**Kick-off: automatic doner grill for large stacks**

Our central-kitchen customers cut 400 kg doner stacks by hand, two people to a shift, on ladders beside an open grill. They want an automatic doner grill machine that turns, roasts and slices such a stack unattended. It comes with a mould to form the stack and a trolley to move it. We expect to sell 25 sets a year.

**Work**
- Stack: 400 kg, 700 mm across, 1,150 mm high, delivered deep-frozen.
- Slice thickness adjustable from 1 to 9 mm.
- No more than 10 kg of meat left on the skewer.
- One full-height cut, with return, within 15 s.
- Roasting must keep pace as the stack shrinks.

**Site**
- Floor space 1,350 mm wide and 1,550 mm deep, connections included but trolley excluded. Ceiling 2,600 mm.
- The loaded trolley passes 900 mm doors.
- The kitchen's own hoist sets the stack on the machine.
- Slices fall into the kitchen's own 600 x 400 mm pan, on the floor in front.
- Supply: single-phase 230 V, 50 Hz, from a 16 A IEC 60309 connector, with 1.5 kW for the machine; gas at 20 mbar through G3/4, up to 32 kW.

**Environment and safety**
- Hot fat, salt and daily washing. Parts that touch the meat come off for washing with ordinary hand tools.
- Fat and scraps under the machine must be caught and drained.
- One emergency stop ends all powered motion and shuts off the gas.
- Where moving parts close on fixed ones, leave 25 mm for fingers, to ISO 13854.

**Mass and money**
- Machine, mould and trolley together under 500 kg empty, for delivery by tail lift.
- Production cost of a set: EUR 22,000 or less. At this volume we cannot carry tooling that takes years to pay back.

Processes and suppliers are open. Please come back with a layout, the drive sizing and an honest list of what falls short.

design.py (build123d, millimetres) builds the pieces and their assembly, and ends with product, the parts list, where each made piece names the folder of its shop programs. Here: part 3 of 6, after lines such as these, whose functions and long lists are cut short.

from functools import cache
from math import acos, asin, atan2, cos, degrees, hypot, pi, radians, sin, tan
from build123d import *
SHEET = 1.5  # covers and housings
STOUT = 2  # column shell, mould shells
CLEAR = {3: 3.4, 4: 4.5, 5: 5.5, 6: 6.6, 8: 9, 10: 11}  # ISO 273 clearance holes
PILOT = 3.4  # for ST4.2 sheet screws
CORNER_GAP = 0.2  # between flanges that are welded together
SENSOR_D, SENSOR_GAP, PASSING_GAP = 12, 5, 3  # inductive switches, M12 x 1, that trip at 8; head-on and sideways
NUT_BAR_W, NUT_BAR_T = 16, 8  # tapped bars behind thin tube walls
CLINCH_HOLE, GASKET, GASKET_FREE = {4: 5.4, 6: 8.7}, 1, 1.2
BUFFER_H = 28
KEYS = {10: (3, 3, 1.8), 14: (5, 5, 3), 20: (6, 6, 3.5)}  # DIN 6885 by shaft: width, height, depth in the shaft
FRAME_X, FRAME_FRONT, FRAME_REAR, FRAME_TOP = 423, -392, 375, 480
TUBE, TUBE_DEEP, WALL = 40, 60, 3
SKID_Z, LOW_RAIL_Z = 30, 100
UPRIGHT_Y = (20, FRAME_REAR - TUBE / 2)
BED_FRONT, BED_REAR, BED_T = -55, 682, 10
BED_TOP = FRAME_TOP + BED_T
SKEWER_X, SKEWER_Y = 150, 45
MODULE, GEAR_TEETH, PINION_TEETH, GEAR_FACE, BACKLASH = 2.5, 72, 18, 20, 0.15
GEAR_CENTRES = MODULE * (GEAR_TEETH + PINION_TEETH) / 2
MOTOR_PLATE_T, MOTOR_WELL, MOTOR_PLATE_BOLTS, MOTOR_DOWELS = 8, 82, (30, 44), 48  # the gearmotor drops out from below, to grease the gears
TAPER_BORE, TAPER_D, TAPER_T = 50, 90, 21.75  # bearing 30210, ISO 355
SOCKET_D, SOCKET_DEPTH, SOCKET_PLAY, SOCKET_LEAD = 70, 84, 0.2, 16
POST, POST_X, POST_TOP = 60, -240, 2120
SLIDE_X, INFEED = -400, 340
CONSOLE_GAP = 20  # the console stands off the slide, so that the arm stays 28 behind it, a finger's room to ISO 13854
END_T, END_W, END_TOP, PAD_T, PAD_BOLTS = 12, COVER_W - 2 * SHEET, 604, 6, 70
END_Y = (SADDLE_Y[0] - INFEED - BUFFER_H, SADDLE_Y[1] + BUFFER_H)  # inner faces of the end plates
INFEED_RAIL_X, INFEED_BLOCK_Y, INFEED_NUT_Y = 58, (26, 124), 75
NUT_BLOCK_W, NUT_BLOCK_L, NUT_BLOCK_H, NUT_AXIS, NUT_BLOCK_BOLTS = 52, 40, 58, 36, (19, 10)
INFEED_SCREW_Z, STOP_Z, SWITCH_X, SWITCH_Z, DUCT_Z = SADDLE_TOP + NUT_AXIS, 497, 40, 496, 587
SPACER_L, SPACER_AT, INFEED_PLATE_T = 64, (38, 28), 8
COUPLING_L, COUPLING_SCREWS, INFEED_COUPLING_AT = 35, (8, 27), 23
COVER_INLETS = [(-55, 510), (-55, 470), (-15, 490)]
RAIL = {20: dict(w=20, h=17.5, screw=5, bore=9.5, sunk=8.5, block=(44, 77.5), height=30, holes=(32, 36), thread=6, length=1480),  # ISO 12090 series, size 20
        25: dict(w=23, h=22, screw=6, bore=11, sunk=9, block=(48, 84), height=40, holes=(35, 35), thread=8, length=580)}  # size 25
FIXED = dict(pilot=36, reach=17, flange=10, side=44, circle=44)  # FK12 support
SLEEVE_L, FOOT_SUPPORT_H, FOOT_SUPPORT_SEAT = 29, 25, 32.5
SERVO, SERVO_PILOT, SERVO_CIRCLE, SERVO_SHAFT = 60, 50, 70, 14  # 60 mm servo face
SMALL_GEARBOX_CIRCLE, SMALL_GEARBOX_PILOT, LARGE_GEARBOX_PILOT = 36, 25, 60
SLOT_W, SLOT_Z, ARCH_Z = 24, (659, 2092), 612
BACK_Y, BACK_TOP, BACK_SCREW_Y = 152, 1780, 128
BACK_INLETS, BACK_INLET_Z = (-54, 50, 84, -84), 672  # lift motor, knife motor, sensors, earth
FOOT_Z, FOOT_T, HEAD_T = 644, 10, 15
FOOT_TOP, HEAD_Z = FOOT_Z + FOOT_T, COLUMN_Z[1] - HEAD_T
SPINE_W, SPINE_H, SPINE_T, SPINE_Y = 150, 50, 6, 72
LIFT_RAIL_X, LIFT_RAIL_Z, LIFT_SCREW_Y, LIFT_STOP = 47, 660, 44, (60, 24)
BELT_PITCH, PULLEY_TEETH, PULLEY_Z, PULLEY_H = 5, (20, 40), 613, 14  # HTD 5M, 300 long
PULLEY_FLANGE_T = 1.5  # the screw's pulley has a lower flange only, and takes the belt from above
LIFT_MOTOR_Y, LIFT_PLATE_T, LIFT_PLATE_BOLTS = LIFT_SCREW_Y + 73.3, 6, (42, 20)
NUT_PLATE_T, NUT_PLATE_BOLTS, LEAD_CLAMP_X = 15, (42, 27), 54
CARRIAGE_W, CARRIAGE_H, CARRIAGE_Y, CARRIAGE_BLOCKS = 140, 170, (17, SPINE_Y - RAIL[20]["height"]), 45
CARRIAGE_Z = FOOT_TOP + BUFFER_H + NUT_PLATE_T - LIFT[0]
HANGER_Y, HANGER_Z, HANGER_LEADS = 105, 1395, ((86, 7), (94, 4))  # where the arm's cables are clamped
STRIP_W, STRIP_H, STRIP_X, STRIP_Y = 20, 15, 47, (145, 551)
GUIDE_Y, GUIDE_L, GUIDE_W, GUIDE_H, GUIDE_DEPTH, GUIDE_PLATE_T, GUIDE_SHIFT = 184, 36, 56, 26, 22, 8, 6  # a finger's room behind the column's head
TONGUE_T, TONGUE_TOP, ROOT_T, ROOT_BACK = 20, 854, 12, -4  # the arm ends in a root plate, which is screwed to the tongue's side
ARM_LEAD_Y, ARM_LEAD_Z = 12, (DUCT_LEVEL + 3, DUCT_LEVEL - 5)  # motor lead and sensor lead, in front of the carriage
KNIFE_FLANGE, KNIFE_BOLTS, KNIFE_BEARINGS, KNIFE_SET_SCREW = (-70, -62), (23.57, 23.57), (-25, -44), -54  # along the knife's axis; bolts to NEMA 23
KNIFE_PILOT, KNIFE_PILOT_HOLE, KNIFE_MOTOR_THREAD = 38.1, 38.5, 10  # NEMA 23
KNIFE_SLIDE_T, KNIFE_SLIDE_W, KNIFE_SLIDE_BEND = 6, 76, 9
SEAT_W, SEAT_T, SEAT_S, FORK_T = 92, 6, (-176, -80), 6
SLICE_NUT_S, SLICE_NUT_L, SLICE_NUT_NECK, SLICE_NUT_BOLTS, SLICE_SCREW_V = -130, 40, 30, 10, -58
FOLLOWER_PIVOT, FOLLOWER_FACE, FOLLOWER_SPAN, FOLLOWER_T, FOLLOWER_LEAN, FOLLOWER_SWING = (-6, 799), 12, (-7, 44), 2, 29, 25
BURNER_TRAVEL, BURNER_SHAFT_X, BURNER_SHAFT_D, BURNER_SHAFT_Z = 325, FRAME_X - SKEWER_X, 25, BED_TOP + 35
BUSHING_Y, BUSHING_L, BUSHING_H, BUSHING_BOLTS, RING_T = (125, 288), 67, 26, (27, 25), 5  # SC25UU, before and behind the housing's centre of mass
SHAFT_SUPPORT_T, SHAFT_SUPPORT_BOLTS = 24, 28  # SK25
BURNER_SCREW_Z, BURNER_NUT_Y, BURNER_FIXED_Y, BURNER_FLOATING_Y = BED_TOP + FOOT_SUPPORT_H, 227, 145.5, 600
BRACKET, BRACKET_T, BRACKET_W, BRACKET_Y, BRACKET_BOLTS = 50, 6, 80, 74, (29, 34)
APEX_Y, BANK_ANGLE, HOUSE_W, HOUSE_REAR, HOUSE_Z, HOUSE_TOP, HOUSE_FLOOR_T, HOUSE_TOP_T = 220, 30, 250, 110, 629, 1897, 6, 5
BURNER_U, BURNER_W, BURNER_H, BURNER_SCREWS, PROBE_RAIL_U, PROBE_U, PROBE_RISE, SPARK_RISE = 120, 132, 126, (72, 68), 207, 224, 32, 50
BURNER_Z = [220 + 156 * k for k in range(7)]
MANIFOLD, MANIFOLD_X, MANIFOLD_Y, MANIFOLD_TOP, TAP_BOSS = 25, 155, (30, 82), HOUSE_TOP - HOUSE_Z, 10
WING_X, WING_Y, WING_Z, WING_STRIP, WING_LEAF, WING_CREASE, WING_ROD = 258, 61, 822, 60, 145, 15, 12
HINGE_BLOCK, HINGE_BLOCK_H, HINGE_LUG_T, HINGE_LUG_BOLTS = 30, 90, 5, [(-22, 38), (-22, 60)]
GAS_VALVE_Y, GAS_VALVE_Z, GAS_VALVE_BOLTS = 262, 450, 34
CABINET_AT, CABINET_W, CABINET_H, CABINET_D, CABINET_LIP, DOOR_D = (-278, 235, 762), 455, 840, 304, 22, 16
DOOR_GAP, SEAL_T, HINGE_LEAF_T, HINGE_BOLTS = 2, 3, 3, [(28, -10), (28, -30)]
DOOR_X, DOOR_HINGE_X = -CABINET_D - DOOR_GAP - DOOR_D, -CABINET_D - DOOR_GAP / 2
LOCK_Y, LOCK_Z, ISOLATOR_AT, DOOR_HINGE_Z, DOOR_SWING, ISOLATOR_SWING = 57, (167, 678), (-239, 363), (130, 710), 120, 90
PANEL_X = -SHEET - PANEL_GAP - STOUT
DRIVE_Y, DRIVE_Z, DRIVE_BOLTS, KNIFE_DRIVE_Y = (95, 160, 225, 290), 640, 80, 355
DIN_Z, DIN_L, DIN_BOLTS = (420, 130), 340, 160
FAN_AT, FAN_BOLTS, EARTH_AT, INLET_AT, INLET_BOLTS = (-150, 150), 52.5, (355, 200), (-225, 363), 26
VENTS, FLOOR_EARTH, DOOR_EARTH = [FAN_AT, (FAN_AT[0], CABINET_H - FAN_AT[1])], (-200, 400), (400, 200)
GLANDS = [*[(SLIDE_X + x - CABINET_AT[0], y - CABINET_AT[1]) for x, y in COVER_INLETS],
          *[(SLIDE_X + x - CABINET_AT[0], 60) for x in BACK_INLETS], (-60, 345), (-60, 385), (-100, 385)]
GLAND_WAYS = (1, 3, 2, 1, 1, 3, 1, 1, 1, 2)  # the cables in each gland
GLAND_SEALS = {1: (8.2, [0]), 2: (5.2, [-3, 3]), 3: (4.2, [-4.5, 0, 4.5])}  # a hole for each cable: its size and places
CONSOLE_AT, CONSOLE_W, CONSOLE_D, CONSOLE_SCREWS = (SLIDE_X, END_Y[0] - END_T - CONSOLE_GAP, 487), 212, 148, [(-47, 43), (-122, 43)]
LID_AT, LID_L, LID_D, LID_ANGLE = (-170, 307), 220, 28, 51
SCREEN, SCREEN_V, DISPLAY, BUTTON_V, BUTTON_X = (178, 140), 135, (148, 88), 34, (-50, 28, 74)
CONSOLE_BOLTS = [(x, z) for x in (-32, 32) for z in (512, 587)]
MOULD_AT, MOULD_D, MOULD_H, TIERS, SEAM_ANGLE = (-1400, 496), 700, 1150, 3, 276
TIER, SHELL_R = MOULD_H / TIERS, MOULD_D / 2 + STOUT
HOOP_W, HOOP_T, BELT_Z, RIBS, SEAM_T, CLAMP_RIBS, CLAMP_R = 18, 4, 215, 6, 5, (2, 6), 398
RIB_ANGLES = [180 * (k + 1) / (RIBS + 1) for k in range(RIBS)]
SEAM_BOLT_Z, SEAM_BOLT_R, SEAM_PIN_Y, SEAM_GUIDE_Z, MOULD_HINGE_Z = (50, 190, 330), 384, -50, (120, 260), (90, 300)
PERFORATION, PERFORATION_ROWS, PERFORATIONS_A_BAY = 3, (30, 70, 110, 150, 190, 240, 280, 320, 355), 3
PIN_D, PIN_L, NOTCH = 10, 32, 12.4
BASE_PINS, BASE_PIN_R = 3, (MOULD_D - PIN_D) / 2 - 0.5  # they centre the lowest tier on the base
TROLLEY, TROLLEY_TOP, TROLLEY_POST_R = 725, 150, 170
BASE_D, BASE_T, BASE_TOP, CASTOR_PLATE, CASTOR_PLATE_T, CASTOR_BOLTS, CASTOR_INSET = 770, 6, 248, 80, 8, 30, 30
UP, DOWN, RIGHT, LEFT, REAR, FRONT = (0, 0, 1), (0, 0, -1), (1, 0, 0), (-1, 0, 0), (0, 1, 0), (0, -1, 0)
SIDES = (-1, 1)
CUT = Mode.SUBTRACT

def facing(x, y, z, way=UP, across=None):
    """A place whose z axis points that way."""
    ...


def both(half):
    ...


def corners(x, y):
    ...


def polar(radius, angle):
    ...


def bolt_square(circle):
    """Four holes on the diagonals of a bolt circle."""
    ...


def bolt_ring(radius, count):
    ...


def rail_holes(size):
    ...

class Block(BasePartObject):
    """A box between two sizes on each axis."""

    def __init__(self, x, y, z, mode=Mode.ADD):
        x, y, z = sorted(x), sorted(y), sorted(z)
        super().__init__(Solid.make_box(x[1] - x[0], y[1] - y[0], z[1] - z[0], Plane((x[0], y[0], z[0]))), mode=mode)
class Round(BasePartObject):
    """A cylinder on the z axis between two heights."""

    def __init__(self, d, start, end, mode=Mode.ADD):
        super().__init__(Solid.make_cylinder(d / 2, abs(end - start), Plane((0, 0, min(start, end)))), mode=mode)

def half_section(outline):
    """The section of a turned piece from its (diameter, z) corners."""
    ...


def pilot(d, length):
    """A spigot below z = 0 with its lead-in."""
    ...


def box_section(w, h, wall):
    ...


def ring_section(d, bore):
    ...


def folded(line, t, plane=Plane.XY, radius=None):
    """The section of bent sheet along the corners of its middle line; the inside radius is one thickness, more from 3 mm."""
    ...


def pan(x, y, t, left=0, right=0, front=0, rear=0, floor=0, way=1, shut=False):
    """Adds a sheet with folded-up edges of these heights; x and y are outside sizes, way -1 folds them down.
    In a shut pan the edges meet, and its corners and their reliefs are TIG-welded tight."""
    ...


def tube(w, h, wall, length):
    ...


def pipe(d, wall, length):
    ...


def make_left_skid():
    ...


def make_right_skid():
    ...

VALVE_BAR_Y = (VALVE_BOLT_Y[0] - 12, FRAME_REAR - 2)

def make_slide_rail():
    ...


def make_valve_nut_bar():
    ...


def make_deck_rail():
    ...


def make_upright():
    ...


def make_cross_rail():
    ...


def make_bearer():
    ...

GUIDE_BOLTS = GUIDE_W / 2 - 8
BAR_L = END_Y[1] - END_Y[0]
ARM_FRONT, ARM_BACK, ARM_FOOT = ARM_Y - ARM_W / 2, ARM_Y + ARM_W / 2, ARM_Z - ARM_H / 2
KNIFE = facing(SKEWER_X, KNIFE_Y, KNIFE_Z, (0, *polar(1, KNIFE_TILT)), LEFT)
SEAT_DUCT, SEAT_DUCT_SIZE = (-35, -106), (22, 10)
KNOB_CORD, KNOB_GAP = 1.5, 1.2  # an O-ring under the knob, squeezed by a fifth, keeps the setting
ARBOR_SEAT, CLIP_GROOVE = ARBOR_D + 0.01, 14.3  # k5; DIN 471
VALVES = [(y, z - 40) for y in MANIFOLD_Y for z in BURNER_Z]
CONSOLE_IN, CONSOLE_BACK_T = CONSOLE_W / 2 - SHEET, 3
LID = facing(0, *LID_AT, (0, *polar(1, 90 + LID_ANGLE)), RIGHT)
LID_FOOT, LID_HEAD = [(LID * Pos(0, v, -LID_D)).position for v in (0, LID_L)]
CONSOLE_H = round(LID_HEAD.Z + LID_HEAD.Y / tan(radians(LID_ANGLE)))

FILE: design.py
def make_console_back():
    with BuildPart() as p:
        Block(both(CONSOLE_IN), (-CONSOLE_BACK_T, 0), (0, CONSOLE_H))
        with Locations(*[facing(x, 0, z - CONSOLE_AT[2], FRONT) for x, z in CONSOLE_BOLTS]):
            Hole(CLEAR[6] / 2)
        with Locations(facing(0, 0, DUCT_Z - CONSOLE_AT[2], FRONT)):
            Hole(20 / 2)
        with Locations(facing(SWITCH_X, 0, SWITCH_Z - CONSOLE_AT[2], FRONT)):
            Hole(10 / 2)  # lead of the outer infeed switch
    return p.part


def make_console_spacer():
    return pipe(14, 3, CONSOLE_GAP)


def make_console_floor():
    with BuildPart() as p:
        pan(both(CONSOLE_IN), (2 * SHEET - CONSOLE_D, -CONSOLE_BACK_T), SHEET, left=55, right=55)
        with Locations(*[facing(0, y, z, RIGHT) for y, z in CONSOLE_SCREWS]):
            Hole(PILOT / 2)
    return p.part


def make_console_shell():
    x, y, bend = CONSOLE_W / 2 - SHEET / 2, SHEET / 2 - CONSOLE_D, 2 * SHEET - CONSOLE_D
    brow, slope = int(LID_FOOT.Z), lambda y: LID_FOOT.Z + (y - LID_FOOT.Y) * tan(radians(LID_ANGLE))
    with BuildPart() as p:
        extrude(folded([(-x, 0), (-x, y), (x, y), (x, 0)], SHEET), LID_HEAD.Z)
        with BuildSketch(Plane.YZ):
            Polygon((-CONSOLE_D, brow), (bend, brow), (bend, slope(bend)), (LID_HEAD.Y, LID_HEAD.Z), (0, CONSOLE_H), (0, LID_HEAD.Z + 1), (-CONSOLE_D, LID_HEAD.Z + 1), align=None)
        extrude(amount=CONSOLE_W, both=True, mode=CUT)
        with Locations(*[facing(0, y, z, RIGHT) for y, z in CONSOLE_SCREWS]):
            Hole(CLEAR[4] / 2)
    return p.part


SCREEN_CUTOUT = (SCREEN[0] - 12, SCREEN[1] - 12)


def make_console_lid():
    with BuildPart() as p:
        pan(both(CONSOLE_W / 2), (0, LID_L), SHEET, LID_D, LID_D, LID_D, LID_D + 8, way=-1, shut=True)
        with BuildSketch():
            with Locations((0, SCREEN_V)):
                RectangleRounded(*SCREEN_CUTOUT, 2)
            with Locations(*[(x, BUTTON_V) for x in BUTTON_X]):
                Circle(22.3 / 2)  # IEC 60947-5-1
        extrude(amount=-SHEET, mode=CUT)
    return p.part


# ---------------------------------------------------------------- mould and trolley; the seam lies on +x

BAY = 180 / (RIBS + 1)
PERFORATIONS = [(BAY * (bay + (k + 0.75 + 0.5 * (row % 2)) / (PERFORATIONS_A_BAY + 1)), z) for bay in range(RIBS + 1) for row, z in enumerate(PERFORATION_ROWS) for k in range(PERFORATIONS_A_BAY)]
HOOP_R = SHELL_R + HOOP_W


def make_mould_shell():
    with BuildPart() as p:
        revolve(half_section([(MOULD_D, 0), (2 * SHELL_R, 0), (2 * SHELL_R, TIER), (MOULD_D, TIER)]), Axis.Z, 180)
        with Locations(*[Rot(0, 0, a) * facing(SHELL_R, 0, z, RIGHT) for a, z in PERFORATIONS]):
            Hole(PERFORATION / 2, 2 * STOUT)
    return p.part


def hoop_section():
    with BuildSketch() as section:
        Circle(HOOP_R)
        Circle(SHELL_R, mode=CUT)
        split(bisect_by=Plane.XZ.offset(-SEAM_T), keep=Keep.BOTTOM)
    return section.sketch


def make_mould_hoop():
    with BuildPart() as p:
        extrude(hoop_section(), HOOP_T / 2, both=True)
    return p.part


def make_mould_belt():
    with BuildPart() as p:
        extrude(hoop_section(), HOOP_T / 2, both=True)
        with Locations(*[Rot(0, 0, a) for a in RIB_ANGLES]):
            Block((HOOP_R - HOOP_W / 2, HOOP_R + 1), both(HOOP_T / 2 + 0.1), both(HOOP_T), CUT)
    return p.part


CLAMP_ANGLES = [RIB_ANGLES[k - 1] for k in CLAMP_RIBS]


def make_mould_clamp_hoop():
    with BuildPart() as p:
        extrude(hoop_section(), HOOP_T / 2, both=True)
        with Locations(*[Rot(0, 0, a) for a in CLAMP_ANGLES]):
            Block((HOOP_R - 5, CLAMP_R + 16), both(PIN_L / 2 + 1), both(HOOP_T / 2))
            Block((CLAMP_R - 14, CLAMP_R + 16), both(NOTCH / 2), both(HOOP_T), CUT)
    return p.part


def make_mould_rib():
    with BuildPart() as p:
        Block((0, HOOP_W), both(HOOP_T / 2), (0, TIER - 2 * HOOP_T))
        with Locations((0, 0, BELT_Z - HOOP_T)):
            Block((0, HOOP_W / 2 + 0.1), both(HOOP_T), both(HOOP_T / 2 + 0.1), CUT)
    return p.part


SEAM_BAR = 20


def make_seam_bar():
    with BuildPart() as p:
        Block((0, SEAM_BAR), both(SEAM_T / 2), (0, TIER))
    return p.part


def make_seam_flange():
    reach = SEAM_BOLT_R + 14 - SHELL_R
    with BuildPart() as p:
        Block((0, reach), both(SEAM_T / 2), (0, TIER))
        with Locations(*[(0, 0, z) for z in SEAM_BOLT_Z]):
            Block((reach - 21, reach), both(SEAM_T), both(NOTCH / 2), CUT)
    return p.part


def make_seam_lug():
    """One cheek of a swing bolt's fork; it bears on the seam flange, so the wing nut clamps through solid metal."""
    with BuildPart() as p:
        with BuildSketch():
            outer, back, bar = SEAM_BOLT_R + 14, SEAM_PIN_Y - 12, SHELL_R + SEAM_BAR + 0.3
            Polygon((SHELL_R - 10, back), (outer, back), (outer, 0), (bar, 0), (bar, -SEAM_T - 0.3), (SHELL_R - 10, -SEAM_T - 0.3), align=None)
            Circle(SHELL_R, mode=CUT)
            with Locations((SEAM_BOLT_R, SEAM_PIN_Y)):
                Circle(PIN_D / 2 + 0.1, mode=CUT)
        extrude(amount=SEAM_T / 2, both=True)
    return p.part


def make_mould_pin():
    with BuildPart() as p:
        Round(PIN_D, -PIN_L / 2, PIN_L / 2)
    return p.part


def make_trolley_side():
    with BuildPart() as p:
        extrude(box_section(TUBE, TUBE, 2), TROLLEY / 2, both=True)
        for s in SIDES:
            split(bisect_by=Plane((0, 0, s * (TROLLEY - TUBE) / 2), z_dir=(-1, 0, -s)))
    return p.part


def make_trolley_beam():
    return tube(TUBE, TUBE, 2, TROLLEY - 2 * TUBE)


def make_trolley_arm():
    return tube(TUBE, TUBE, 2, (TROLLEY - 3 * TUBE) / 2)


def make_trolley_post():
    return tube(TUBE, TUBE, 2, BASE_TOP - BASE_T - TROLLEY_TOP)


def make_castor_plate():
    with BuildPart() as p:
        with BuildSketch():
            RectangleRounded(CASTOR_PLATE, CASTOR_PLATE, 6)
        extrude(amount=CASTOR_PLATE_T)
        with Locations(*corners(CASTOR_BOLTS, CASTOR_BOLTS)):
            Hole(6 / 2)
    return p.part


def make_mould_base():
    with BuildPart() as p:
        extrude(ring_section(BASE_D, SOCKET_D + 2), BASE_T)
        with Locations(*bolt_ring(BASE_PIN_R, BASE_PINS)):
            Hole((PIN_D + CORNER_GAP) / 2)
    return p.part


# ---------------------------------------------------------------- standard parts

def revolved(outline):
    with BuildPart() as p:
        revolve(half_section(outline), Axis.Z)
    return p.part


def make_ring(d, bore, height):
    with BuildPart() as p:
        extrude(ring_section(d, bore), height)
    return p.part


def hexagon(flats, start, end, mode=Mode.ADD):
    with BuildSketch(Plane.XY.offset(start)) as section:
        RegularPolygon(flats / 2, 6, major_radius=False)
    extrude(section.sketch, end - start, mode=mode)


KEY = {3: 2.5, 4: 3, 5: 4, 6: 5, 8: 6}


@cache
def make_cap_screw(d, length):
    head = {3: 5.5, 4: 7, 5: 8.5, 6: 10, 8: 13}[d]
    with BuildPart() as p:
        revolve(half_section([(0, -length), (d - 1, -length), (d, 0.5 - length), (d, 0), (head, 0), (head, 0.9 * d), (0.9 * head, d), (0, d)]), Axis.Z)
        hexagon(KEY[d], 0.45 * d, d, CUT)
    return p.part


@cache
def make_button_screw(d, length):
    head, h = {4: 7.6, 5: 9.5, 6: 10.5, 8: 14}[d], 0.55 * d
    with BuildPart() as p:
        revolve(half_section([(0, -length), (d - 1, -length), (d, 0.5 - length), (d, 0), (head, 0), (head, 0.15 * h), (0.9 * head, 0.4 * h), (0.45 * head, h), (0, h)]), Axis.Z)
        hexagon(KEY[d] - 1, 0.3 * h, h, CUT)
    return p.part


@cache
def make_countersunk_screw(d, length):
    with BuildPart() as p:
        revolve(half_section([(0, -length), (d - 1.6, -length), (d, 0.8 - length), (d, -0.62 * d), (2.24 * d, 0), (0, 0)]), Axis.Z)
        hexagon(KEY[d] - 1, -0.44 * d, 0, CUT)
    return p.part


@cache
def make_set_screw(d, length):
    with BuildPart() as p:
        revolve(half_section([(0, -length), (d - 1, -length), (d, 0.5 - length), (d, 0), (0, 0)]), Axis.Z)
        hexagon(d / 2, -0.4 * length, 0, CUT)
    return p.part


@cache
def make_sheet_screw(length=9.5):
    return revolved([(0, -length), (0.8, -length), (4.2, 3.4 - length), (4.2, 0), (8, 0), (8, 2), (5.2, 3.5), (0, 3.5)])


def make_nut(d, flats, height):
    with BuildPart() as p:
        hexagon(flats, 0, height)
        Hole(d / 2)
    return p.part


def make_o_ring(bore, cord):
    with BuildPart() as p:
        Torus((bore + cord) / 2, cord / 2)
    return p.part


def make_dowel(d, length):
    return revolved([(0, 0), (0.8 * d, 0), (d, 0.1 * d), (d, length - 0.1 * d), (0.8 * d, length), (0, length)])


def wings(foot):
    with BuildSketch(Plane.XZ) as section:
        Polygon((-8, foot), (8, foot), (25, foot + 18), (17, foot + 22), (6, foot + 8), (-6, foot + 8), (-17, foot + 22), (-25, foot + 18), align=None)
    extrude(section.sketch, 2, both=True)

def make_wing_nut():
    with BuildPart() as p:
        revolve(half_section([(0, 0), (20, 0), (16, 13), (0, 13)]), Axis.Z)
        wings(4)
        Hole(10 / 2)
    return p.part


def make_wing_screw():
    with BuildPart() as p:
        revolve(half_section([(0, 0), (10, 0), (12, 1), (12, 25), (23, 25), (19, 40), (0, 40)]), Axis.Z)
        wings(32)
    return p.part


def make_eye_bolt(length):
    """DIN 444; the eye's axis is y."""
    with BuildPart() as p:
        Round(10, 0, length)
        with Locations(facing(0, 0, 0, REAR)):
            Round(20, -6, 6)
            Hole(PIN_D / 2 + 0.1)
    return p.part


def make_clinch_nut(d=6):
    body, height = {4: (7.9, 2), 6: (11, 4)}[d]
    return revolved([(d, -0.9), (CLINCH_HOLE[d], -0.9), (CLINCH_HOLE[d], 0), (body, 0), (body, height), (d, height)])


def make_e_clip():
    with BuildPart() as p:
        extrude(ring_section(12, 6), 0.7)
        Block((0, 7), both(2.6), (0, 0.7), CUT)
    return p.part


def make_circlip():
    with BuildPart() as p:
        extrude(ring_section(19, CLIP_GROOVE), 1)
        Block((0, 10), both(1), (0, 1), CUT)
    return p.part


def make_key(w, h, length):
    with BuildPart() as p:
        with BuildSketch(Plane.YZ):
            SlotOverall(length - 0.1, w - 0.02, rotation=90)
        extrude(amount=h)
    return p.part


def make_levelling_foot():
    with BuildPart() as p:
        revolve(half_section([(0, 0), (65, 0), (65, 6), (40, 12), (16, 12), (16, 70), (0, 70)]), Axis.Z)
        hexagon(24, 12, 21)
    return p.part


def make_buffer():
    return revolved([(0, -7), (6, -7), (6, 0), (20, 0), (20, BUFFER_H - 2), (16, BUFFER_H), (0, BUFFER_H)])


def make_proximity_switch():
    return revolved([(0, -50), (SENSOR_D, -50), (SENSOR_D, 0), (0, 0)])


def make_taper_cup():
    return revolved([(76, 0), (TAPER_D, 0), (TAPER_D, 17), (84.5, 17)])


def make_taper_cone():
    return revolved([(TAPER_BORE, 1.75), (76.8, 1.75), (84.45, 17), (84.45, 19), (66, TAPER_T), (TAPER_BORE, TAPER_T)])


def make_shaft_seal(bore, d, width):
    return revolved([(bore, 0), (bore + 3, 0), (bore + 3, width - 2), (d - 3, width - 2), (d - 3, 0), (d, 0), (d, width), (bore, width)])


def make_spindle_nut():
    with BuildPart() as p:
        revolve(half_section([(TAPER_BORE, 0), (70, 0), (70, 8), (61, 11), (TAPER_BORE, 11)]), Axis.Z)
        with PolarLocations(35, 4):
            Block(both(2.5), both(3), (0, 11), CUT)
    return p.part


# ---------------------------------------------------------------- guides, screws and motors

def rail_section(size, play=0):
    w, h = RAIL[size]["w"] / 2 + play, RAIL[size]["h"]
    half = [(w, 0), (w, 0.25 * h), (w - 2.5, 0.4 * h), (w - 2.5, 0.6 * h), (w, 0.75 * h), (w, h + play)]
    with BuildSketch() as section:
        Polygon(*half, *[(-x, y) for x, y in reversed(half)], align=None)
    return section.sketch


def make_rail(size):
    r = RAIL[size]
    with BuildPart() as p:
        extrude(rail_section(size), r["length"])
        with Locations(*[facing(0, r["h"], z, REAR) for z in rail_holes(size)]):
            CounterBoreHole((r["screw"] + 1) / 2, r["bore"] / 2, r["sunk"], r["h"])
    return p.part


def block_holes(size):
    return corners(*[v / 2 for v in RAIL[size]["holes"]])


def make_rail_block(size):
    r = RAIL[size]
    w, length = r["block"]
    with BuildPart() as p:
        Block(both(w / 2), (5, r["height"]), both(length / 2 - 12))
        Block(both(w / 2 - 1), (5, r["height"] - 1), both(length / 2))
        extrude(rail_section(size, 0.04), length, both=True, mode=CUT)
        with Locations(*[facing(x, r["height"], z, REAR) for x, z in block_holes(size)]):
            Hole(r["screw"] / 2, r["thread"] + 0.5)
    return p.part


SCREW_THREAD, SCREW_TAIL, LIFT_SCREW_END, PULLEY_KEY_L = SLEEVE_L + 8, 10, 15, 12


def make_feed_screw(d, length, end, key=0):
    """The shoulder at the fixed bearing lies on z = 0; the driven end has a flat on +x, or the way for a key of this length."""
    width, _, sunk = KEYS[10]
    with BuildPart() as p:
        Round(d, 0, length)
        Round(12, -SCREW_THREAD, 0)
        Round(10, -SCREW_THREAD - end, 0)
        Round(10.01, length, length + SCREW_TAIL)  # k6
        if key:
            with BuildSketch(Plane.YZ.offset(10 / 2 - sunk)):
                with Locations((0, -SCREW_THREAD - end / 2)):
                    SlotOverall(key, width, rotation=90)
            extrude(amount=sunk, mode=CUT)
        else:
            Block((4.5, 6), both(5), (-SCREW_THREAD - end, -SCREW_THREAD - 1), CUT)
    return p.part


def make_feed_nut(d, nut):
    with BuildPart() as p:
        Round(nut["flange"], 0, 10)
        Block(both(nut["flange"]), both(nut["flats"] / 2), (0, 10), Mode.INTERSECT)
        pilot(nut["body"] - 0.04, nut["length"] - 10)
        Hole(d / 2 + 0.03)
        with Locations(*bolt_square(nut["circle"])):
            Round(CLEAR[nut["screw"]], 0, 10, CUT)
    return p.part


def make_fixed_rings():
    """Inner rings and spacers of an angular-contact pair."""
    return revolved([(12, -18), (19, -18), (19, -11), (25, -11), (25, 4), (19, 4), (19, SLEEVE_L - 18), (12, SLEEVE_L - 18)])


def make_floating_ring():
    return revolved([(10, -6), (17, -6), (17, -4), (22, -4), (22, 0), (17, 0), (17, 2), (10, 2)])


def bearing_room(support):
    if support is FIXED:
        Round(19.1, -20, 20, CUT)
        Round(25.06, -11.03, 4.03, CUT)
    else:
        Round(17.1, -20, 2, CUT)
        Round(21, 2, 20, CUT)
        Round(22.06, -4.03, 0.03, CUT)


SUPPORT_SUNK = 4


def make_flange_support(support):
    with BuildPart() as p:
        with BuildSketch():
            RectangleRounded(support["side"], support["side"], 6)
        extrude(amount=support["flange"])
        pilot(support["pilot"] - 0.02, support["reach"])
        bearing_room(support)
        with Locations(*[(x, y, support["flange"]) for x, y in bolt_square(support["circle"])]):
            CounterBoreHole(CLEAR[4] / 2, 4, SUPPORT_SUNK, support["flange"])
    return p.part


def make_foot_support(bearing, support):
    middle = (bearing["flange"] - bearing["reach"]) / 2
    span = [middle + v for v in both(support["length"] / 2)]
    with BuildPart() as p:
        Block(both(30), (-FOOT_SUPPORT_H, FOOT_SUPPORT_SEAT - FOOT_SUPPORT_H), span)
        Block(both(17), (0, 18), span)
        bearing_room(bearing)
        with Locations(*[facing(x, 0, middle + z, REAR) for x, z in support["bolts"]]):
            Hole(CLEAR[6] / 2)
    return p.part


def make_coupling(bore):
    with BuildPart() as p:
        revolve(half_section([(10.02, 0), (30, 0), (30, 13), (28, 13), (28, 22), (30, 22), (30, COUPLING_L), (bore + 0.02, COUPLING_L), (bore + 0.02, 18), (6, 18), (6, 17), (10.02, 17)]), Axis.Z)
        with Locations(*[facing(15, 0, z, RIGHT) for z in COUPLING_SCREWS]):
            Hole(5 / 2, 14)
    return p.part


def pulley_radius(teeth):
    return teeth * BELT_PITCH / 2 / pi - 0.57


def key_top(d):
    return d / 2 + KEYS[d][1] - KEYS[d][2]


def make_pulley(teeth, bore, flanges, key_angle=0):
    """Flanges stand at these heights; the set screw lies on +x, and the keyway at this angle from it."""
    r = pulley_radius(teeth)
    with BuildPart() as p:
        with BuildSketch():
            Circle(r)
            with PolarLocations(r - 0.5, teeth, 180 / teeth):
                Circle(1.5, mode=CUT)
        extrude(amount=PULLEY_H)
        with Locations(*[(0, 0, z) for z in flanges]):
            Round(2 * r + 5, 0, PULLEY_FLANGE_T)
        Hole(bore / 2 + 0.01)
        with Locations(Rot(0, 0, key_angle)):
            Block((0, key_top(bore) + 0.2), both(KEYS[bore][0] / 2), (0, PULLEY_H), CUT)
        with Locations(facing(r, 0, PULLEY_H / 2, RIGHT)):
            Hole(5 / 2, r - 1)
    return p.part


def make_belt():
    """Lies round the screw's pulley at the origin and the motor's on +y."""
    small, large = map(pulley_radius, PULLEY_TEETH)
    centres = LIFT_MOTOR_Y - LIFT_SCREW_Y
    lean = degrees(asin((large - small) / centres))
    with BuildPart() as p:
        with BuildSketch():
            for extra, mode in ((2, Mode.ADD), (0, CUT)):
                (x0, y0), (x1, y1) = polar(large + extra, lean), polar(small + extra, lean)
                with BuildLine():
                    ThreePointArc((-x0, y0), (0, -large - extra), (x0, y0))
                    Line((x0, y0), (x1, y1 + centres))
                    ThreePointArc((x1, y1 + centres), (0, centres + small + extra), (-x1, y1 + centres))
                    Line((-x1, y1 + centres), (-x0, y0))
                make_face(mode=mode)
        extrude(amount=4.5, both=True)
    return p.part


def rotor_room(d):
    Round(d + 0.06, -20.03, 4, CUT)
    Round(d + 6.06, -16.03, -7.97, CUT)


def make_motor_shaft(d, length, key=0):
    """With a flat, or a key of this length."""
    with BuildPart() as p:
        Round(d, -20, length)
        Round(d + 6, -16, -8)
        if key:
            Block((0, key_top(d)), both(KEYS[d][0] / 2 - 0.02), (length - key - 2, length - 2))
        else:
            Block((d / 2 - 0.5, d), both(d), (8, length), CUT)
    return p.part


def servo_body(side, start, end):
    """An eight-sided housing with the encoder's cap and one angled plug, which points toward the shaft."""
    with BuildSketch(Plane.XY.offset(end + 22)) as section:
        Rectangle(side, side)
        chamfer(section.vertices(), 0.31 * side)
    extrude(section.sketch, start - end - 22)
    Round(side - 6, end, end + 22)
    Block((side / 2 - 4, side / 2 + 16), both(10), (end + 22, end + 48))


SERVO_FLANGE, SERVO_L, BRAKE_SERVO_L, SERVO_REACH = 8, 105, 160, 30


def make_servo(length):
    with BuildPart() as p:
        with BuildSketch():
            RectangleRounded(SERVO, SERVO, 4)
            with Locations(*bolt_square(SERVO_CIRCLE)):
                Circle(CLEAR[5] / 2, mode=CUT)
        extrude(amount=-SERVO_FLANGE)
        Round(SERVO_PILOT, 0, 3)
        servo_body(SERVO, -SERVO_FLANGE, -length)
        rotor_room(SERVO_SHAFT)
    return p.part


SKEWER_MOTOR_L, BURNER_MOTOR_L = 215, 125


def make_skewer_motor():
    with BuildPart() as p:
        Round(80, -100, 0)
        Round(LARGE_GEARBOX_PILOT - 0.02, 0, 3)
        Block(both(SERVO / 2), both(SERVO / 2), (-122, -100))
        servo_body(SERVO, -122, -SKEWER_MOTOR_L)
        rotor_room(20)
        with Locations(*bolt_square(SERVO_CIRCLE)):
            Hole(6 / 2, 12)
    return p.part


def make_burner_motor():
    with BuildPart() as p:
        Block(both(21), both(21), (-50, 0))
        Round(SMALL_GEARBOX_PILOT - 0.04, 0, 2)
        servo_body(40, -50, -BURNER_MOTOR_L)
        rotor_room(10)
        with Locations(*bolt_square(SMALL_GEARBOX_CIRCLE)):
            Hole(4 / 2, 8)
    return p.part


def make_knife_motor():
    with BuildPart() as p:
        with BuildSketch():
            RectangleRounded(56.4, 56.4, 5)
        extrude(amount=-12)
        Round(56, -80, -12)
        Round(KNIFE_PILOT, 0, 1.6)
        Block((-41, -24), both(10), (-41, -23))
        rotor_room(8)
        with Locations(*corners(*KNIFE_BOLTS)):
            Hole(4 / 2, KNIFE_MOTOR_THREAD)
    return p.part


def make_shaft_support():
    with BuildPart() as p:
        Block(both(35), both(SHAFT_SUPPORT_T / 2), (0, 12))
        Block(both(19), both(SHAFT_SUPPORT_T / 2), (0, 60))
        with Locations(facing(0, 0, BURNER_SHAFT_Z - BED_TOP, REAR)):
            Hole(BURNER_SHAFT_D / 2)
        with Locations(*[(s * SHAFT_SUPPORT_BOLTS, 0) for s in SIDES]):
            Hole(CLEAR[6] / 2)
        Round(6, BURNER_SHAFT_Z - BED_TOP, 60, CUT)
    return p.part


def make_ball_bushing():
    with BuildPart() as p:
        Block(both(38), both(BUSHING_L / 2), (-12, BUSHING_H))
        Block(both(34), both(BUSHING_L / 2), (-25.5, 0))
        with Locations(facing(0, 0, 0, REAR)):
            Hole(BURNER_SHAFT_D / 2 + 0.02)
        with Locations(*[(x, y, BUSHING_H) for x, y in corners(*BUSHING_BOLTS)]):
            Hole(8 / 2, 18)
    return p.part


# ---------------------------------------------------------------- fittings

LIP_L, LIP_REACH = SLOT_Z[1] - SLOT_Z[0] - 6, 7.5


def make_slot_lip():
    """Clips on the slot's edge, which lies on x = 0; the tongue presses its lip aside."""
    with BuildPart() as p:
        with BuildSketch():
            with Locations((3.25, 0)):
                RectangleRounded(9.5, STOUT + 3, 1.2)
            with Locations((-LIP_REACH / 2, 0)):
                Rectangle(LIP_REACH, 1)
            with Locations((5, 0)):
                Rectangle(10, STOUT, mode=CUT)
        extrude(amount=LIP_L / 2, both=True)
        Block((-LIP_REACH, -1.5), both(1), [z - sum(SLOT_Z) / 2 for z in (ARM_FOOT - 1, TONGUE_TOP + 1)], CUT)  # where it lies aside, round the parked tongue
    return p.part


def make_blade_screw():
    with BuildPart() as p:
        revolve(half_section([(0, -10), (5, -10), (6, -9.5), (6, 0), (24, 0), (24, 0.8), (14, 2.5), (0, 2.5)]), Axis.Z)
        Block(both(7), both(0.8), (1, 2.5), CUT)
    return p.part


def make_cover_knob():
    return revolved([(0, -6), (4, -6), (4, 0), (12, 0), (12, 10), (24, 11), (24, 16), (22, 17), (0, 17)])


SENSOR_BUSH = SHEET + FORK_T


def make_angle_sensor():
    with BuildPart() as p:
        Round(22, -20, 0)
        Round(10, 0, SENSOR_BUSH)
        Round(6.04, -12.03, SENSOR_BUSH, CUT)
        Round(10.06, -10.03, -5.97, CUT)
    return p.part


def make_sensor_shaft():
    with BuildPart() as p:
        Round(6, -12, SENSOR_BUSH + 4)
        Round(10, -10, -6)
        Block(both(4), (1.5, 4), (SENSOR_BUSH, SENSOR_BUSH + 4), CUT)
    return p.part


def make_clamp_lever():
    with BuildPart() as p:
        revolve(half_section([(0, 0), (8, 0), (10, 1), (10, 32), (14, 32), (14, 46), (19, 50), (19, 66), (0, 66)]), Axis.Z)
        with Locations(facing(0, 0, 58, RIGHT)):
            Cone(6, 4.5, 75, align=(Align.CENTER, Align.CENTER, Align.MIN))
    return p.part


def make_gas_valve():
    """Regulator and solenoid; its foot lies on x = 0, gas enters from +y and leaves below."""
    with BuildPart() as p:
        Block((-4, 0), both(GAS_VALVE_BOLTS + 9), both(12))
        Block((-44, -4), both(24), (-55, 10))
        with Locations((-24, 0)):
            Round(34, 10, 45)
            Round(28, -70, -55)
            Round(14, -70, -36, CUT)
        with Locations(facing(-24, 0, -36, REAR)):
            Round(34, 24, 46)
            Round(26.4, 30, 46, CUT)  # ISO 228 G3/4
            Round(15, -7, 46, CUT)
        with Locations(*[facing(0, s * GAS_VALVE_BOLTS, 0, LEFT) for s in SIDES]):
            Hole(CLEAR[6] / 2, 5)
    return p.part


PLAQUE, JET = (BURNER_W - 8, BURNER_H - 8), (55, -54)


def make_burner_box():
    with BuildPart() as p:
        Block(both(BURNER_SCREWS[0] + 6), both(BURNER_SCREWS[1] + 7), (0, SHEET))
        Block(both(BURNER_W / 2), both(BURNER_H / 2), (-45, 5))
        with Locations(facing(0, 0, JET[1], REAR)):
            Round(22, -35, JET[0] - 10)
            Round(10, JET[0] - 10, JET[0])
        Block(both(PLAQUE[0] / 2), both(PLAQUE[1] / 2), (-7, 5), CUT)
        Block(both(PLAQUE[0] / 2 - 4), both(PLAQUE[1] / 2 - 4), (-44, 0), CUT)
        with Locations(*[(s * BURNER_SCREWS[0], s * BURNER_SCREWS[1]) for s in SIDES]):
            Hole(CLEAR[4] / 2, 3)
    return p.part


def make_plaque():
    with BuildPart() as p:
        Block(both(PLAQUE[0] / 2), both(PLAQUE[1] / 2), (-7, 6))
    return p.part


def make_thermocouple():
    with BuildPart() as p:
        Round(6, -8, 0)
        hexagon(9, 0, 5)
        Round(6, 5, 20)
        with Locations(facing(0, 0, 16, LEFT)):
            Round(5, 0, 46)
    return p.part


def make_spark_electrode():
    """Its bare tip stands 4 off the burner's rim; a ceramic sleeve covers the rest."""
    with BuildPart() as p:
        Round(6, -8, 0)
        hexagon(9, 0, 5)
        Round(6, 5, 20)
        with Locations(facing(0, 0, 16, LEFT)):
            Round(5, 0, 41)
        Block((-41, -39), both(1), (9, 16))
    return p.part


TAP_OUTLET, TAP_SPINDLE = 30, 80  # a knob has 7 of room to be pressed in for lighting


def make_burner_tap():
    with BuildPart() as p:
        Round(10, -TAP_BOSS, 0)
        hexagon(17, 0, 8)
        Round(22, 8, 62)
        Round(8, 62, TAP_SPINDLE + 18)
        with Locations(facing(0, 0, TAP_OUTLET, REAR)):
            Round(10, 0, 16)
            Round(4, 0, 16, CUT)
        Round(5, -TAP_BOSS, TAP_OUTLET + 3, CUT)
    return p.part


def make_tap_knob():
    with BuildPart() as p:
        revolve(half_section([(0, 0), (44, 0), (42, 8), (0, 8)]), Axis.Z)
        Block(both(7), both(19), (8, 26))
        Round(8, 0, 18, CUT)
    return p.part


def sector(radius, start, end, height, foot=0, mode=Mode.ADD):
    rim = Wire([Edge.make_line((0, 0), polar(radius, start)), Edge.make_circle(radius, start_angle=start, end_angle=end), Edge.make_line(polar(radius, end), (0, 0))])
    extrude(Pos(0, 0, foot) * Face(rim), height, dir=UP, mode=mode)


HINGE_REACH = 8


def make_hinge_pin_half(screwed=False):
    face = GASKET * screwed - HINGE_REACH
    with BuildPart() as p:
        Round(14, -40, 0)
        Block((1, 15), (face, -2), (-40, 0))
        if screwed:
            Block((15, 38), (face, face + HINGE_LEAF_T), (-40, 0))
            with Locations(*[facing(x, 0, z, REAR) for x, z in HINGE_BOLTS]):
                Hole(CLEAR[6] / 2)
        sector(7, 0, 120, 4.9)
        Round(7, 0, 35)
    return p.part


def make_hinge_gasket():
    with BuildPart() as p:
        Block((16, 38), (-HINGE_REACH, GASKET_FREE - HINGE_REACH), (-40, 0))
        with Locations(*[facing(x, 0, z, REAR) for x, z in HINGE_BOLTS]):
            Hole(6 / 2, 2 * HINGE_REACH)
    return p.part


def make_hinge_eye_half():
    with BuildPart() as p:
        sector(7, 120 + DOOR_SWING, 360, 5)
        Round(14, 5, 45)
        Block((-15, -1), (-HINGE_REACH, -2), (5, 45))
        Round(7.06, 0, 36, CUT)
    return p.part


def make_door_seal():
    with BuildPart() as p:
        with BuildSketch():
            RectangleRounded(CABINET_W - 10, CABINET_H - 10, 14)
            RectangleRounded(CABINET_W - 34, CABINET_H - 34, 3, mode=CUT)
        extrude(amount=SEAL_T)
    return p.part


CAM_Z = DOOR_D + DOOR_GAP + SHEET + 0.1


def make_lock_body():
    return revolved([(14.06, -5), (25, -5), (28, -2), (28, 0), (22, 0), (22, 16), (14.06, 16), (14.06, 9.03), (18.06, 9.03), (18.06, 4.97), (14.06, 4.97)])


def make_lock_insert():
    with BuildPart() as p:
        revolve(half_section([(0, -4), (14, -4), (14, 5), (18, 5), (18, 9), (14, 9), (14, CAM_Z), (0, CAM_Z)]), Axis.Z)
        Block(both(4), both(4), (CAM_Z, CAM_Z + 3.8))
        Block(both(1.5), both(5), (-4, -1), CUT)
        Round(5, CAM_Z - 9, CAM_Z + 4, CUT)
    return p.part


def make_lock_cam():
    with BuildPart() as p:
        with BuildSketch():
            with Locations((-18, 0)):
                SlotOverall(56, 18)
        extrude(amount=4)
        chamfer(p.edges().group_by(Axis.Z)[0], 4, 1.5, reference=p.faces().sort_by(Axis.Z)[0])  # draws the door onto its seal
        Block(both(4.1), both(4.1), (0, 4), CUT)
    return p.part


def make_gland(ways):
    d, places = GLAND_SEALS[ways]
    with BuildPart() as p:
        revolve(half_section([(0, -10), (20, -10), (20, 7), (22, 7), (22, 20), (17, 25), (0, 25)]), Axis.Z)
        hexagon(24, 0, 5)
        Round(14, -10, 12, CUT)
        with Locations(*[(x, 0) for x in places]):
            Hole(d / 2)
    return p.part


def make_grommet(hole, bore, plate):
    return revolved([(bore, 2), (hole + 4, 2), (hole + 4, 0), (hole, 0), (hole, -plate), (hole + 2, -plate), (hole + 1, -plate - 2), (bore, -plate - 2)])


def make_cable_clamp():
    """Its foot lies on z = 0, the cables run along y, and its screw stands beside them."""
    with BuildPart() as p:
        Block(both(7), both(7), (0, 24))
        Block((-21, 0), both(7), (0, 4))
        for x, d in HANGER_LEADS:
            with Locations(facing(0, 0, x - SPINE_W / 2, REAR)):
                Hole(d / 2)
        with Locations((-14, 0)):
            Hole(CLEAR[5] / 2)
    return p.part


def make_lead_clamp():
    """Grips the arm's cables at the end of their loop. Its foot lies on z = 0, the cables run along x, and its screw stands at the origin."""
    levels = [z - CARRIAGE_Z + NUT_PLATE_T / 2 for z in ARM_LEAD_Z]
    with BuildPart() as p:
        Block(both(7), (4, levels[0] + 5.5), (0, 10))
        Block(both(7), both(5), (0, 3))
        for y, (_, d) in zip(levels, HANGER_LEADS):
            with Locations(facing(0, y, CARRIAGE_Y[0] - ARM_LEAD_Y, RIGHT)):
                Hole(d / 2)
        Hole(CLEAR[4] / 2)
    return p.part


def make_weld_stud(d, length):
    return revolved([(0, 0), (d + 1.5, 0), (d + 1.5, 0.8), (d, 0.8), (d, length), (0, length)])


def make_vent_filter():
    with BuildPart() as p:
        with BuildSketch():
            RectangleRounded(124, 124, 6)
            with Locations(*corners(FAN_BOLTS, FAN_BOLTS)):
                Circle(CLEAR[4] / 2, mode=CUT)
        extrude(amount=2)
        with BuildSketch():
            RectangleRounded(98, 98, 10)
        extrude(amount=12)
        with GridLocations(0, 12, 1, 8):
            Block(both(41), both(3), (0, 12), CUT)  # louvres over a filter mat
    return p.part


def make_slot_liner():
    with BuildPart() as p:
        with BuildSketch(Plane.XZ):
            SlotOverall(*[v - 0.06 for v in SEAT_DUCT_SIZE], rotation=90)
            SlotOverall(*[v - 2 for v in SEAT_DUCT_SIZE], rotation=90, mode=CUT)
        extrude(amount=-SEAT_T)
    return p.part


def make_mains_inlet():
    """IEC 60309, 16 A, 2P+E"""
    with BuildPart() as p:
        with BuildSketch():
            RectangleRounded(64, 64, 6)
            with Locations(*corners(INLET_BOLTS, INLET_BOLTS)):
                Circle(CLEAR[4] / 2, mode=CUT)
        extrude(amount=3)
        Round(43, -22, 0)
        Round(52, 3, 48)
        Round(44, 11, 48, CUT)
        with PolarLocations(12.5, 3, 30):
            Round(5, 11, 46)
    return p.part


def make_isolator_plate():
    with BuildPart() as p:
        with BuildSketch():
            RectangleRounded(54, 54, 4)
        extrude(amount=6)
        Round(22, -14, 0)
        Round(12.06, -4, 6, CUT)
        Round(16.06, -4.03, 0.03, CUT)
        sector(12, 30, 60 + ISOLATOR_SWING, 3, 3, CUT)
    return p.part


def make_isolator_handle():
    with BuildPart() as p:
        Round(12, 0, 6)
        Round(16, -4, 0)
        sector(11.8, 30, 60, 2.8, 3.2)
        Round(36, 6, 14)
        Block((-18, 28), both(5), (14, 32))
    return p.part


def make_contact_block(w, h, depth):
    with BuildPart() as p:
        Block(both(w / 2), both(h / 2), (-depth, 0))
        Round(22, -15, 0, CUT)
    return p.part


def make_push_button():
    return revolved([(0, -14), (22, -14), (22, 0), (30, 0), (30, 6), (28, 8), (24, 8), (24, 11), (0, 11)])


def make_stop_button():
    return revolved([(0, -14), (22, -14), (22, 0), (30, 0), (30, 10), (22, 10), (22, 18), (40, 20), (40, 27), (32, 32), (0, 34)])


def make_screen_case():
    with BuildPart() as p:
        with BuildSketch():
            RectangleRounded(*SCREEN, 4)
        extrude(amount=5)
        with BuildSketch():
            RectangleRounded(SCREEN_CUTOUT[0] - 0.4, SCREEN_CUTOUT[1] - 0.4, 2)
        extrude(amount=-28)
        Block(both(DISPLAY[0] / 2), both(DISPLAY[1] / 2), (3, 5), CUT)
        with Locations(*[facing(x, y, -28, DOWN) for x, y in SCREEN_BOLTS]):
            Hole(4 / 2, 8)
    return p.part


def make_display():
    with BuildPart() as p:
        Block(both(DISPLAY[0] / 2), both(DISPLAY[1] / 2), (3, 4.8))
    return p.part


SCREEN_BOLTS = [(s * (SCREEN_CUTOUT[0] / 2 - 8), 0) for s in SIDES]


def make_screen_clip():
    """Presses on the lid from behind; the origin lies on the case's back."""
    with BuildPart() as p:
        Block((-6, 14), both(20), (-2, 0))
        Block((11, 14), both(20), (0, 28 - SHEET))
        Hole(CLEAR[4] / 2)
    return p.part


DRIVE_H = 146


def make_drive(width, depth):
    with BuildPart() as p:
        Block(both(width / 2), both(DRIVE_BOLTS + 8), (0, 3))
        Block(both(width / 2), both(DRIVE_H / 2), (0, depth))
        Block((-width / 2 + 4, -width / 2 + 16), (-60, 20), (depth, depth + 10))
        with Locations(*[(width / 2, y) for y in range(-60, 61, 15)]):
            Block((-8, 0), both(4), (6, depth - 30), CUT)
        with Locations(*[(0, s * DRIVE_BOLTS) for s in SIDES]):
            Hole(CLEAR[4] / 2, 4)
    return p.part


def make_din_rail():
    """IEC 60715, 35 x 7.5"""
    with BuildPart() as p:
        Block(both(DIN_L / 2), both(13.5), (0, 7.5))
        Block(both(DIN_L / 2), both(17.5), (6.5, 7.5))
        Block(both(DIN_L), both(12.5), (1, 7.5), CUT)
        with Locations(*[(s * DIN_BOLTS, 0) for s in SIDES]):
            Hole(CLEAR[4] / 2)
    return p.part


def make_din_device(w, h, depth):
    with BuildPart() as p:
        Block(both(w / 2), both(h / 2), (4, 0.65 * depth))
        Block(both(w / 2), both(22.5), (4, depth))
        Block(both(w), both(17.5), (6.5, 7.5), CUT)
        Block(both(w), both(17), (4, 7), CUT)
    return p.part


def make_fan():
    with BuildPart() as p:
        with BuildSketch():
            RectangleRounded(119, 119, 6)
            Circle(57, mode=CUT)
            Circle(22)
            with PolarLocations(39, 7):
                Rectangle(42, 12)
            with Locations(*corners(FAN_BOLTS, FAN_BOLTS)):
                Circle(PILOT / 2, mode=CUT)
        extrude(amount=25)
    return p.part


CASTOR_H, WHEEL_D, WHEEL_TRAIL = TROLLEY_TOP - TUBE - CASTOR_PLATE_T, 72, 18


def make_castor_fork():
    with BuildPart() as p:
        with BuildSketch(Plane.XY.offset(CASTOR_H)):
            RectangleRounded(76, 76, 8)
            with Locations(*corners(CASTOR_BOLTS, CASTOR_BOLTS)):
                Circle(CLEAR[6] / 2, mode=CUT)
        extrude(amount=-2.5)
        Round(56, CASTOR_H - 22, CASTOR_H - 2.5)
        for s in SIDES:
            with BuildSketch(Plane.XZ.offset(s * 16.5)):
                Polygon((-20, CASTOR_H - 20), (WHEEL_TRAIL - 10, WHEEL_D / 2 - 9), (WHEEL_TRAIL + 10, WHEEL_D / 2 - 9), (21, CASTOR_H - 20), align=None)
            extrude(amount=1.5, both=True)
        with Locations(facing(WHEEL_TRAIL, 0, WHEEL_D / 2, REAR)):
            Round(10, -21, 21)
    return p.part


def make_castor_wheel():
    return revolved([(10.1, -14.9), (24, -14.9), (24, -10), (54, -10), (56, -13), (WHEEL_D - 6, -13), (WHEEL_D, -8), (WHEEL_D, 8), (WHEEL_D - 6, 13), (56, 13), (54, 10), (24, 10), (24, 14.9), (10.1, 14.9)])


# ---------------------------------------------------------------- places

COLUMN = Pos(SLIDE_X, 0, 0)
SKEWER = Pos(SKEWER_X, SKEWER_Y, 0)
PINION = SKEWER * Pos(GEAR_CENTRES, 0, 0) * Rot(0, 0, 180 / PINION_TEETH)
MOTOR_PLATE = SKEWER * Pos(GEAR_CENTRES, 0, FRAME_TOP - MOTOR_PLATE_T)
HOUSE = Pos(SKEWER_X, APEX_Y, HOUSE_Z)
CABINET = Pos(*CABINET_AT)
DOOR = CABINET * facing(DOOR_X, 0, 0, RIGHT)
DOOR_SEAL = DOOR * Pos(CABINET_W / 2, CABINET_H / 2, DOOR_D)
CONSOLE = Pos(*CONSOLE_AT)
PANEL = CONSOLE * LID
TROLLEY_PLACE = Pos(*MOULD_AT, 0)
TIER_PLACES = [Pos(*MOULD_AT, BASE_TOP + k * TIER) * Rot(0, 0, SEAM_ANGLE) for k in range(TIERS)]
TURNED_OVER = Rot(180, 0, 0)
CLAMPS = [tier * Rot(0, 0, s * a) * Pos(CLAMP_R, 0, 0) for tier in TIER_PLACES[1:] for s in (1, -1) for a in CLAMP_ANGLES]
SEAM_PINS = [tier * Pos(SEAM_BOLT_R, SEAM_PIN_Y, z) for tier in TIER_PLACES for z in SEAM_BOLT_Z]
MOULD_HINGES = [tier * Pos(-SHELL_R - SEAM_BAR - HINGE_REACH, 0, z) * Rot(0, 0, 90) for tier in TIER_PLACES for z in MOULD_HINGE_Z]
DOOR_HINGE = (CABINET_AT[0] + DOOR_HINGE_X, CABINET_AT[1] + CABINET_W + HINGE_REACH)
CASTORS = [TROLLEY_PLACE * Pos(x, y, 0) for x, y in corners(*[TROLLEY / 2 - CASTOR_INSET] * 2)]
CASTOR_TURNS = [place * Rot(0, 0, a) for place, a in zip(CASTORS, (90, 0, 180, 90))]
BANKS = [(s, z) for s in SIDES for z in BURNER_Z]
WING_AXES = [(SKEWER_X + s * WING_X, WING_Y) for s in SIDES]
TAPS = [HOUSE * facing(MANIFOLD_X + MANIFOLD / 2 + TAP_BOSS, y, z, RIGHT) for y, z in VALVES]
WING_LUGS = [Pos(x, y, HOUSE_TOP + HINGE_LUG_T / 2) * turn for (x, y), turn in zip(WING_AXES, (Rot(0, 180, 0), Rot(0, 0, 0)))]

# the three feed screws: the fixed support, the floating one, the screw's shoulder and its nut
INFEED_FIXED, INFEED_FLOATING = facing(SLIDE_X, END_Y[1] + END_T, INFEED_SCREW_Z, REAR), facing(SLIDE_X, END_Y[0], INFEED_SCREW_Z, REAR)
INFEED_SCREW, INFEED_SCREW_L = facing(SLIDE_X, END_Y[1] + END_T - 18, INFEED_SCREW_Z, FRONT, UP), BAR_L + END_T - 20
INFEED_NUT = facing(SLIDE_X, INFEED_NUT_Y + NUT_BLOCK_L / 2, INFEED_SCREW_Z, REAR)
INFEED_MOTOR_Y = END_Y[1] + END_T + SPACER_L + INFEED_PLATE_T
INFEED_MOTOR = facing(SLIDE_X, INFEED_MOTOR_Y, INFEED_SCREW_Z, FRONT, LEFT)
INFEED_COUPLING = facing(SLIDE_X, END_Y[1] + END_T + INFEED_COUPLING_AT, INFEED_SCREW_Z, REAR, UP)
LIFT_FIXED, LIFT_FLOATING = facing(SLIDE_X, LIFT_SCREW_Y, FOOT_TOP), facing(SLIDE_X, LIFT_SCREW_Y, HEAD_Z, DOWN)
LIFT_SCREW, LIFT_SCREW_L = facing(SLIDE_X, LIFT_SCREW_Y, FOOT_TOP + 11, UP, FRONT), HEAD_Z - FOOT_TOP - 13
LIFT_NUT = facing(SLIDE_X, LIFT_SCREW_Y, CARRIAGE_Z - NUT_PLATE_T, DOWN)
LIFT_MOTOR = facing(SLIDE_X, LIFT_MOTOR_Y, FOOT_Z, DOWN, LEFT)
PULLEYS = facing(SLIDE_X, LIFT_MOTOR_Y, PULLEY_Z, UP, REAR), facing(SLIDE_X, LIFT_SCREW_Y, PULLEY_Z, UP, FRONT)
BURNER_FIXED, BURNER_FLOATING = facing(0, BURNER_FIXED_Y + 3.5, BURNER_SCREW_Z, REAR, LEFT), facing(0, BURNER_FLOATING_Y - 0.5, BURNER_SCREW_Z, FRONT)
BURNER_SCREW, BURNER_SCREW_L = facing(0, BURNER_FIXED_Y + SLEEVE_L / 2, BURNER_SCREW_Z, REAR, UP), BURNER_FLOATING_Y - BURNER_FIXED_Y - 17
BURNER_NUT = facing(0, BURNER_NUT_Y - NUT_BLOCK_L / 2, BURNER_SCREW_Z, FRONT)
BURNER_MOTOR = facing(0, BRACKET_Y, BURNER_SCREW_Z, REAR, LEFT)
BURNER_COUPLING = facing(0, BRACKET_Y + 46, BURNER_SCREW_Z, FRONT, UP)
KNIFE_MOTOR = KNIFE * Pos(0, 0, KNIFE_FLANGE[0] - KNIFE_SLIDE_T)
SLICE_KNOB = KNIFE * Pos(0, SLICE_SCREW_V, SEAT_S[0] - KNOB_GAP)
FOLLOWER = Pos(SKEWER_X, *FOLLOWER_PIVOT) * Rot(-FOLLOWER_LEAN, 0, 0)
ANGLE_SENSOR_AT = FOLLOWER * facing(-SEAT_W / 2 - SHEET, 0, 0, RIGHT)

LEAD_CLAMP = COLUMN * facing(LEAD_CLAMP_X, CARRIAGE_Y[0], CARRIAGE_Z - NUT_PLATE_T / 2, FRONT)
GUIDE_SCREWS = [facing(SLIDE_X + STRIP_X + s * GUIDE_BOLTS, GUIDE_Y, POST_TOP, DOWN) for s in SIDES]
GLAND_PLACES = [*[(CABINET * facing(x, y, 0, DOWN), ways) for (x, y), ways in zip(GLANDS, GLAND_WAYS)],
                *[(COLUMN * facing(x, BACK_Y, BACK_INLET_Z, REAR), ways) for x, ways in zip(BACK_INLETS, GLAND_WAYS[len(COVER_INLETS):])]]
TOP_PIN_AT = TIER_PLACES[-1] * Pos(SEAM_BOLT_R + 6, SEAM_T / 2, TIER + PIN_L / 2)
TEE_PINS = [TOP_PIN_AT, TOP_PIN_AT * facing(0, 0, (PIN_L + PIN_D) / 2, REAR)]
INLET = CABINET * facing(INLET_AT[0], CABINET_W, INLET_AT[1], REAR)
FILTERS = [CABINET * facing(x, CABINET_W, z, REAR) for x, z in VENTS]
EARTH_STUDS = [CABINET * Pos(*FLOOR_EARTH, SHEET), DOOR * Pos(*DOOR_EARTH, SHEET)]
CABLE_CLAMP = COLUMN * facing(SPINE_W / 2, HANGER_Y, HANGER_Z, RIGHT)


def on_panel(y, z, out=0):
    """A place on the cabinet's mounting panel, facing the door."""
    return CABINET * facing(PANEL_X - out, y, z, LEFT, FRONT)


PLACES = {}


def copies(name, piece, places):
    PLACES[name] = places
    return [place * piece for place in places]


if __name__ == "__main__":
    assembly = Compound(children=[
        # leg frame
        *copies("Left skid", make_left_skid(), [facing(-FRAME_X, FRAME_FRONT, SKID_Z + TUBE_DEEP / 2, REAR)]),  # Left skid
        *copies("Right skid", make_right_skid(), [facing(FRAME_X, FRAME_FRONT, SKID_Z + TUBE_DEEP / 2, REAR)]),  # Right skid
        *copies("Upright", make_upright(), [Pos(s * FRAME_X, y, SKID_Z + TUBE_DEEP) for s in SIDES for y in UPRIGHT_Y] + [Pos(FRAME_X, BED_REAR - TUBE / 2, SKID_Z + TUBE_DEEP)]),  # Upright
        *copies("Slide rail", make_slide_rail(), [facing(-FRAME_X, FRAME_FRONT, FRAME_TOP - TUBE_DEEP / 2, REAR)]),  # Slide rail
        *copies("Valve nut bar", make_valve_nut_bar(), [facing(WALL + NUT_BAR_T / 2 - FRAME_X - TUBE / 2, VALVE_BAR_Y[0], GAS_VALVE_Z, REAR, UP)]),  # Valve nut bar
        *copies("Deck rail", make_deck_rail(), [facing(FRAME_X, BED_FRONT, FRAME_TOP - TUBE_DEEP / 2, REAR)]),  # Deck rail
        *copies("Cross rail", make_cross_rail(), [facing(TUBE / 2 - FRAME_X, y, z, RIGHT) for y, z in [(y, LOW_RAIL_Z) for y in UPRIGHT_Y] + [(y, FRAME_TOP - TUBE / 2) for y in (BED_FRONT + TUBE / 2, UPRIGHT_Y[1])]]),  # Cross rail
        *copies("Bearer", make_bearer(), [facing(SKEWER_X - BURNER_SHAFT_X, FRAME_REAR, FRAME_TOP - TUBE / 2, REAR)]),  # Bearer
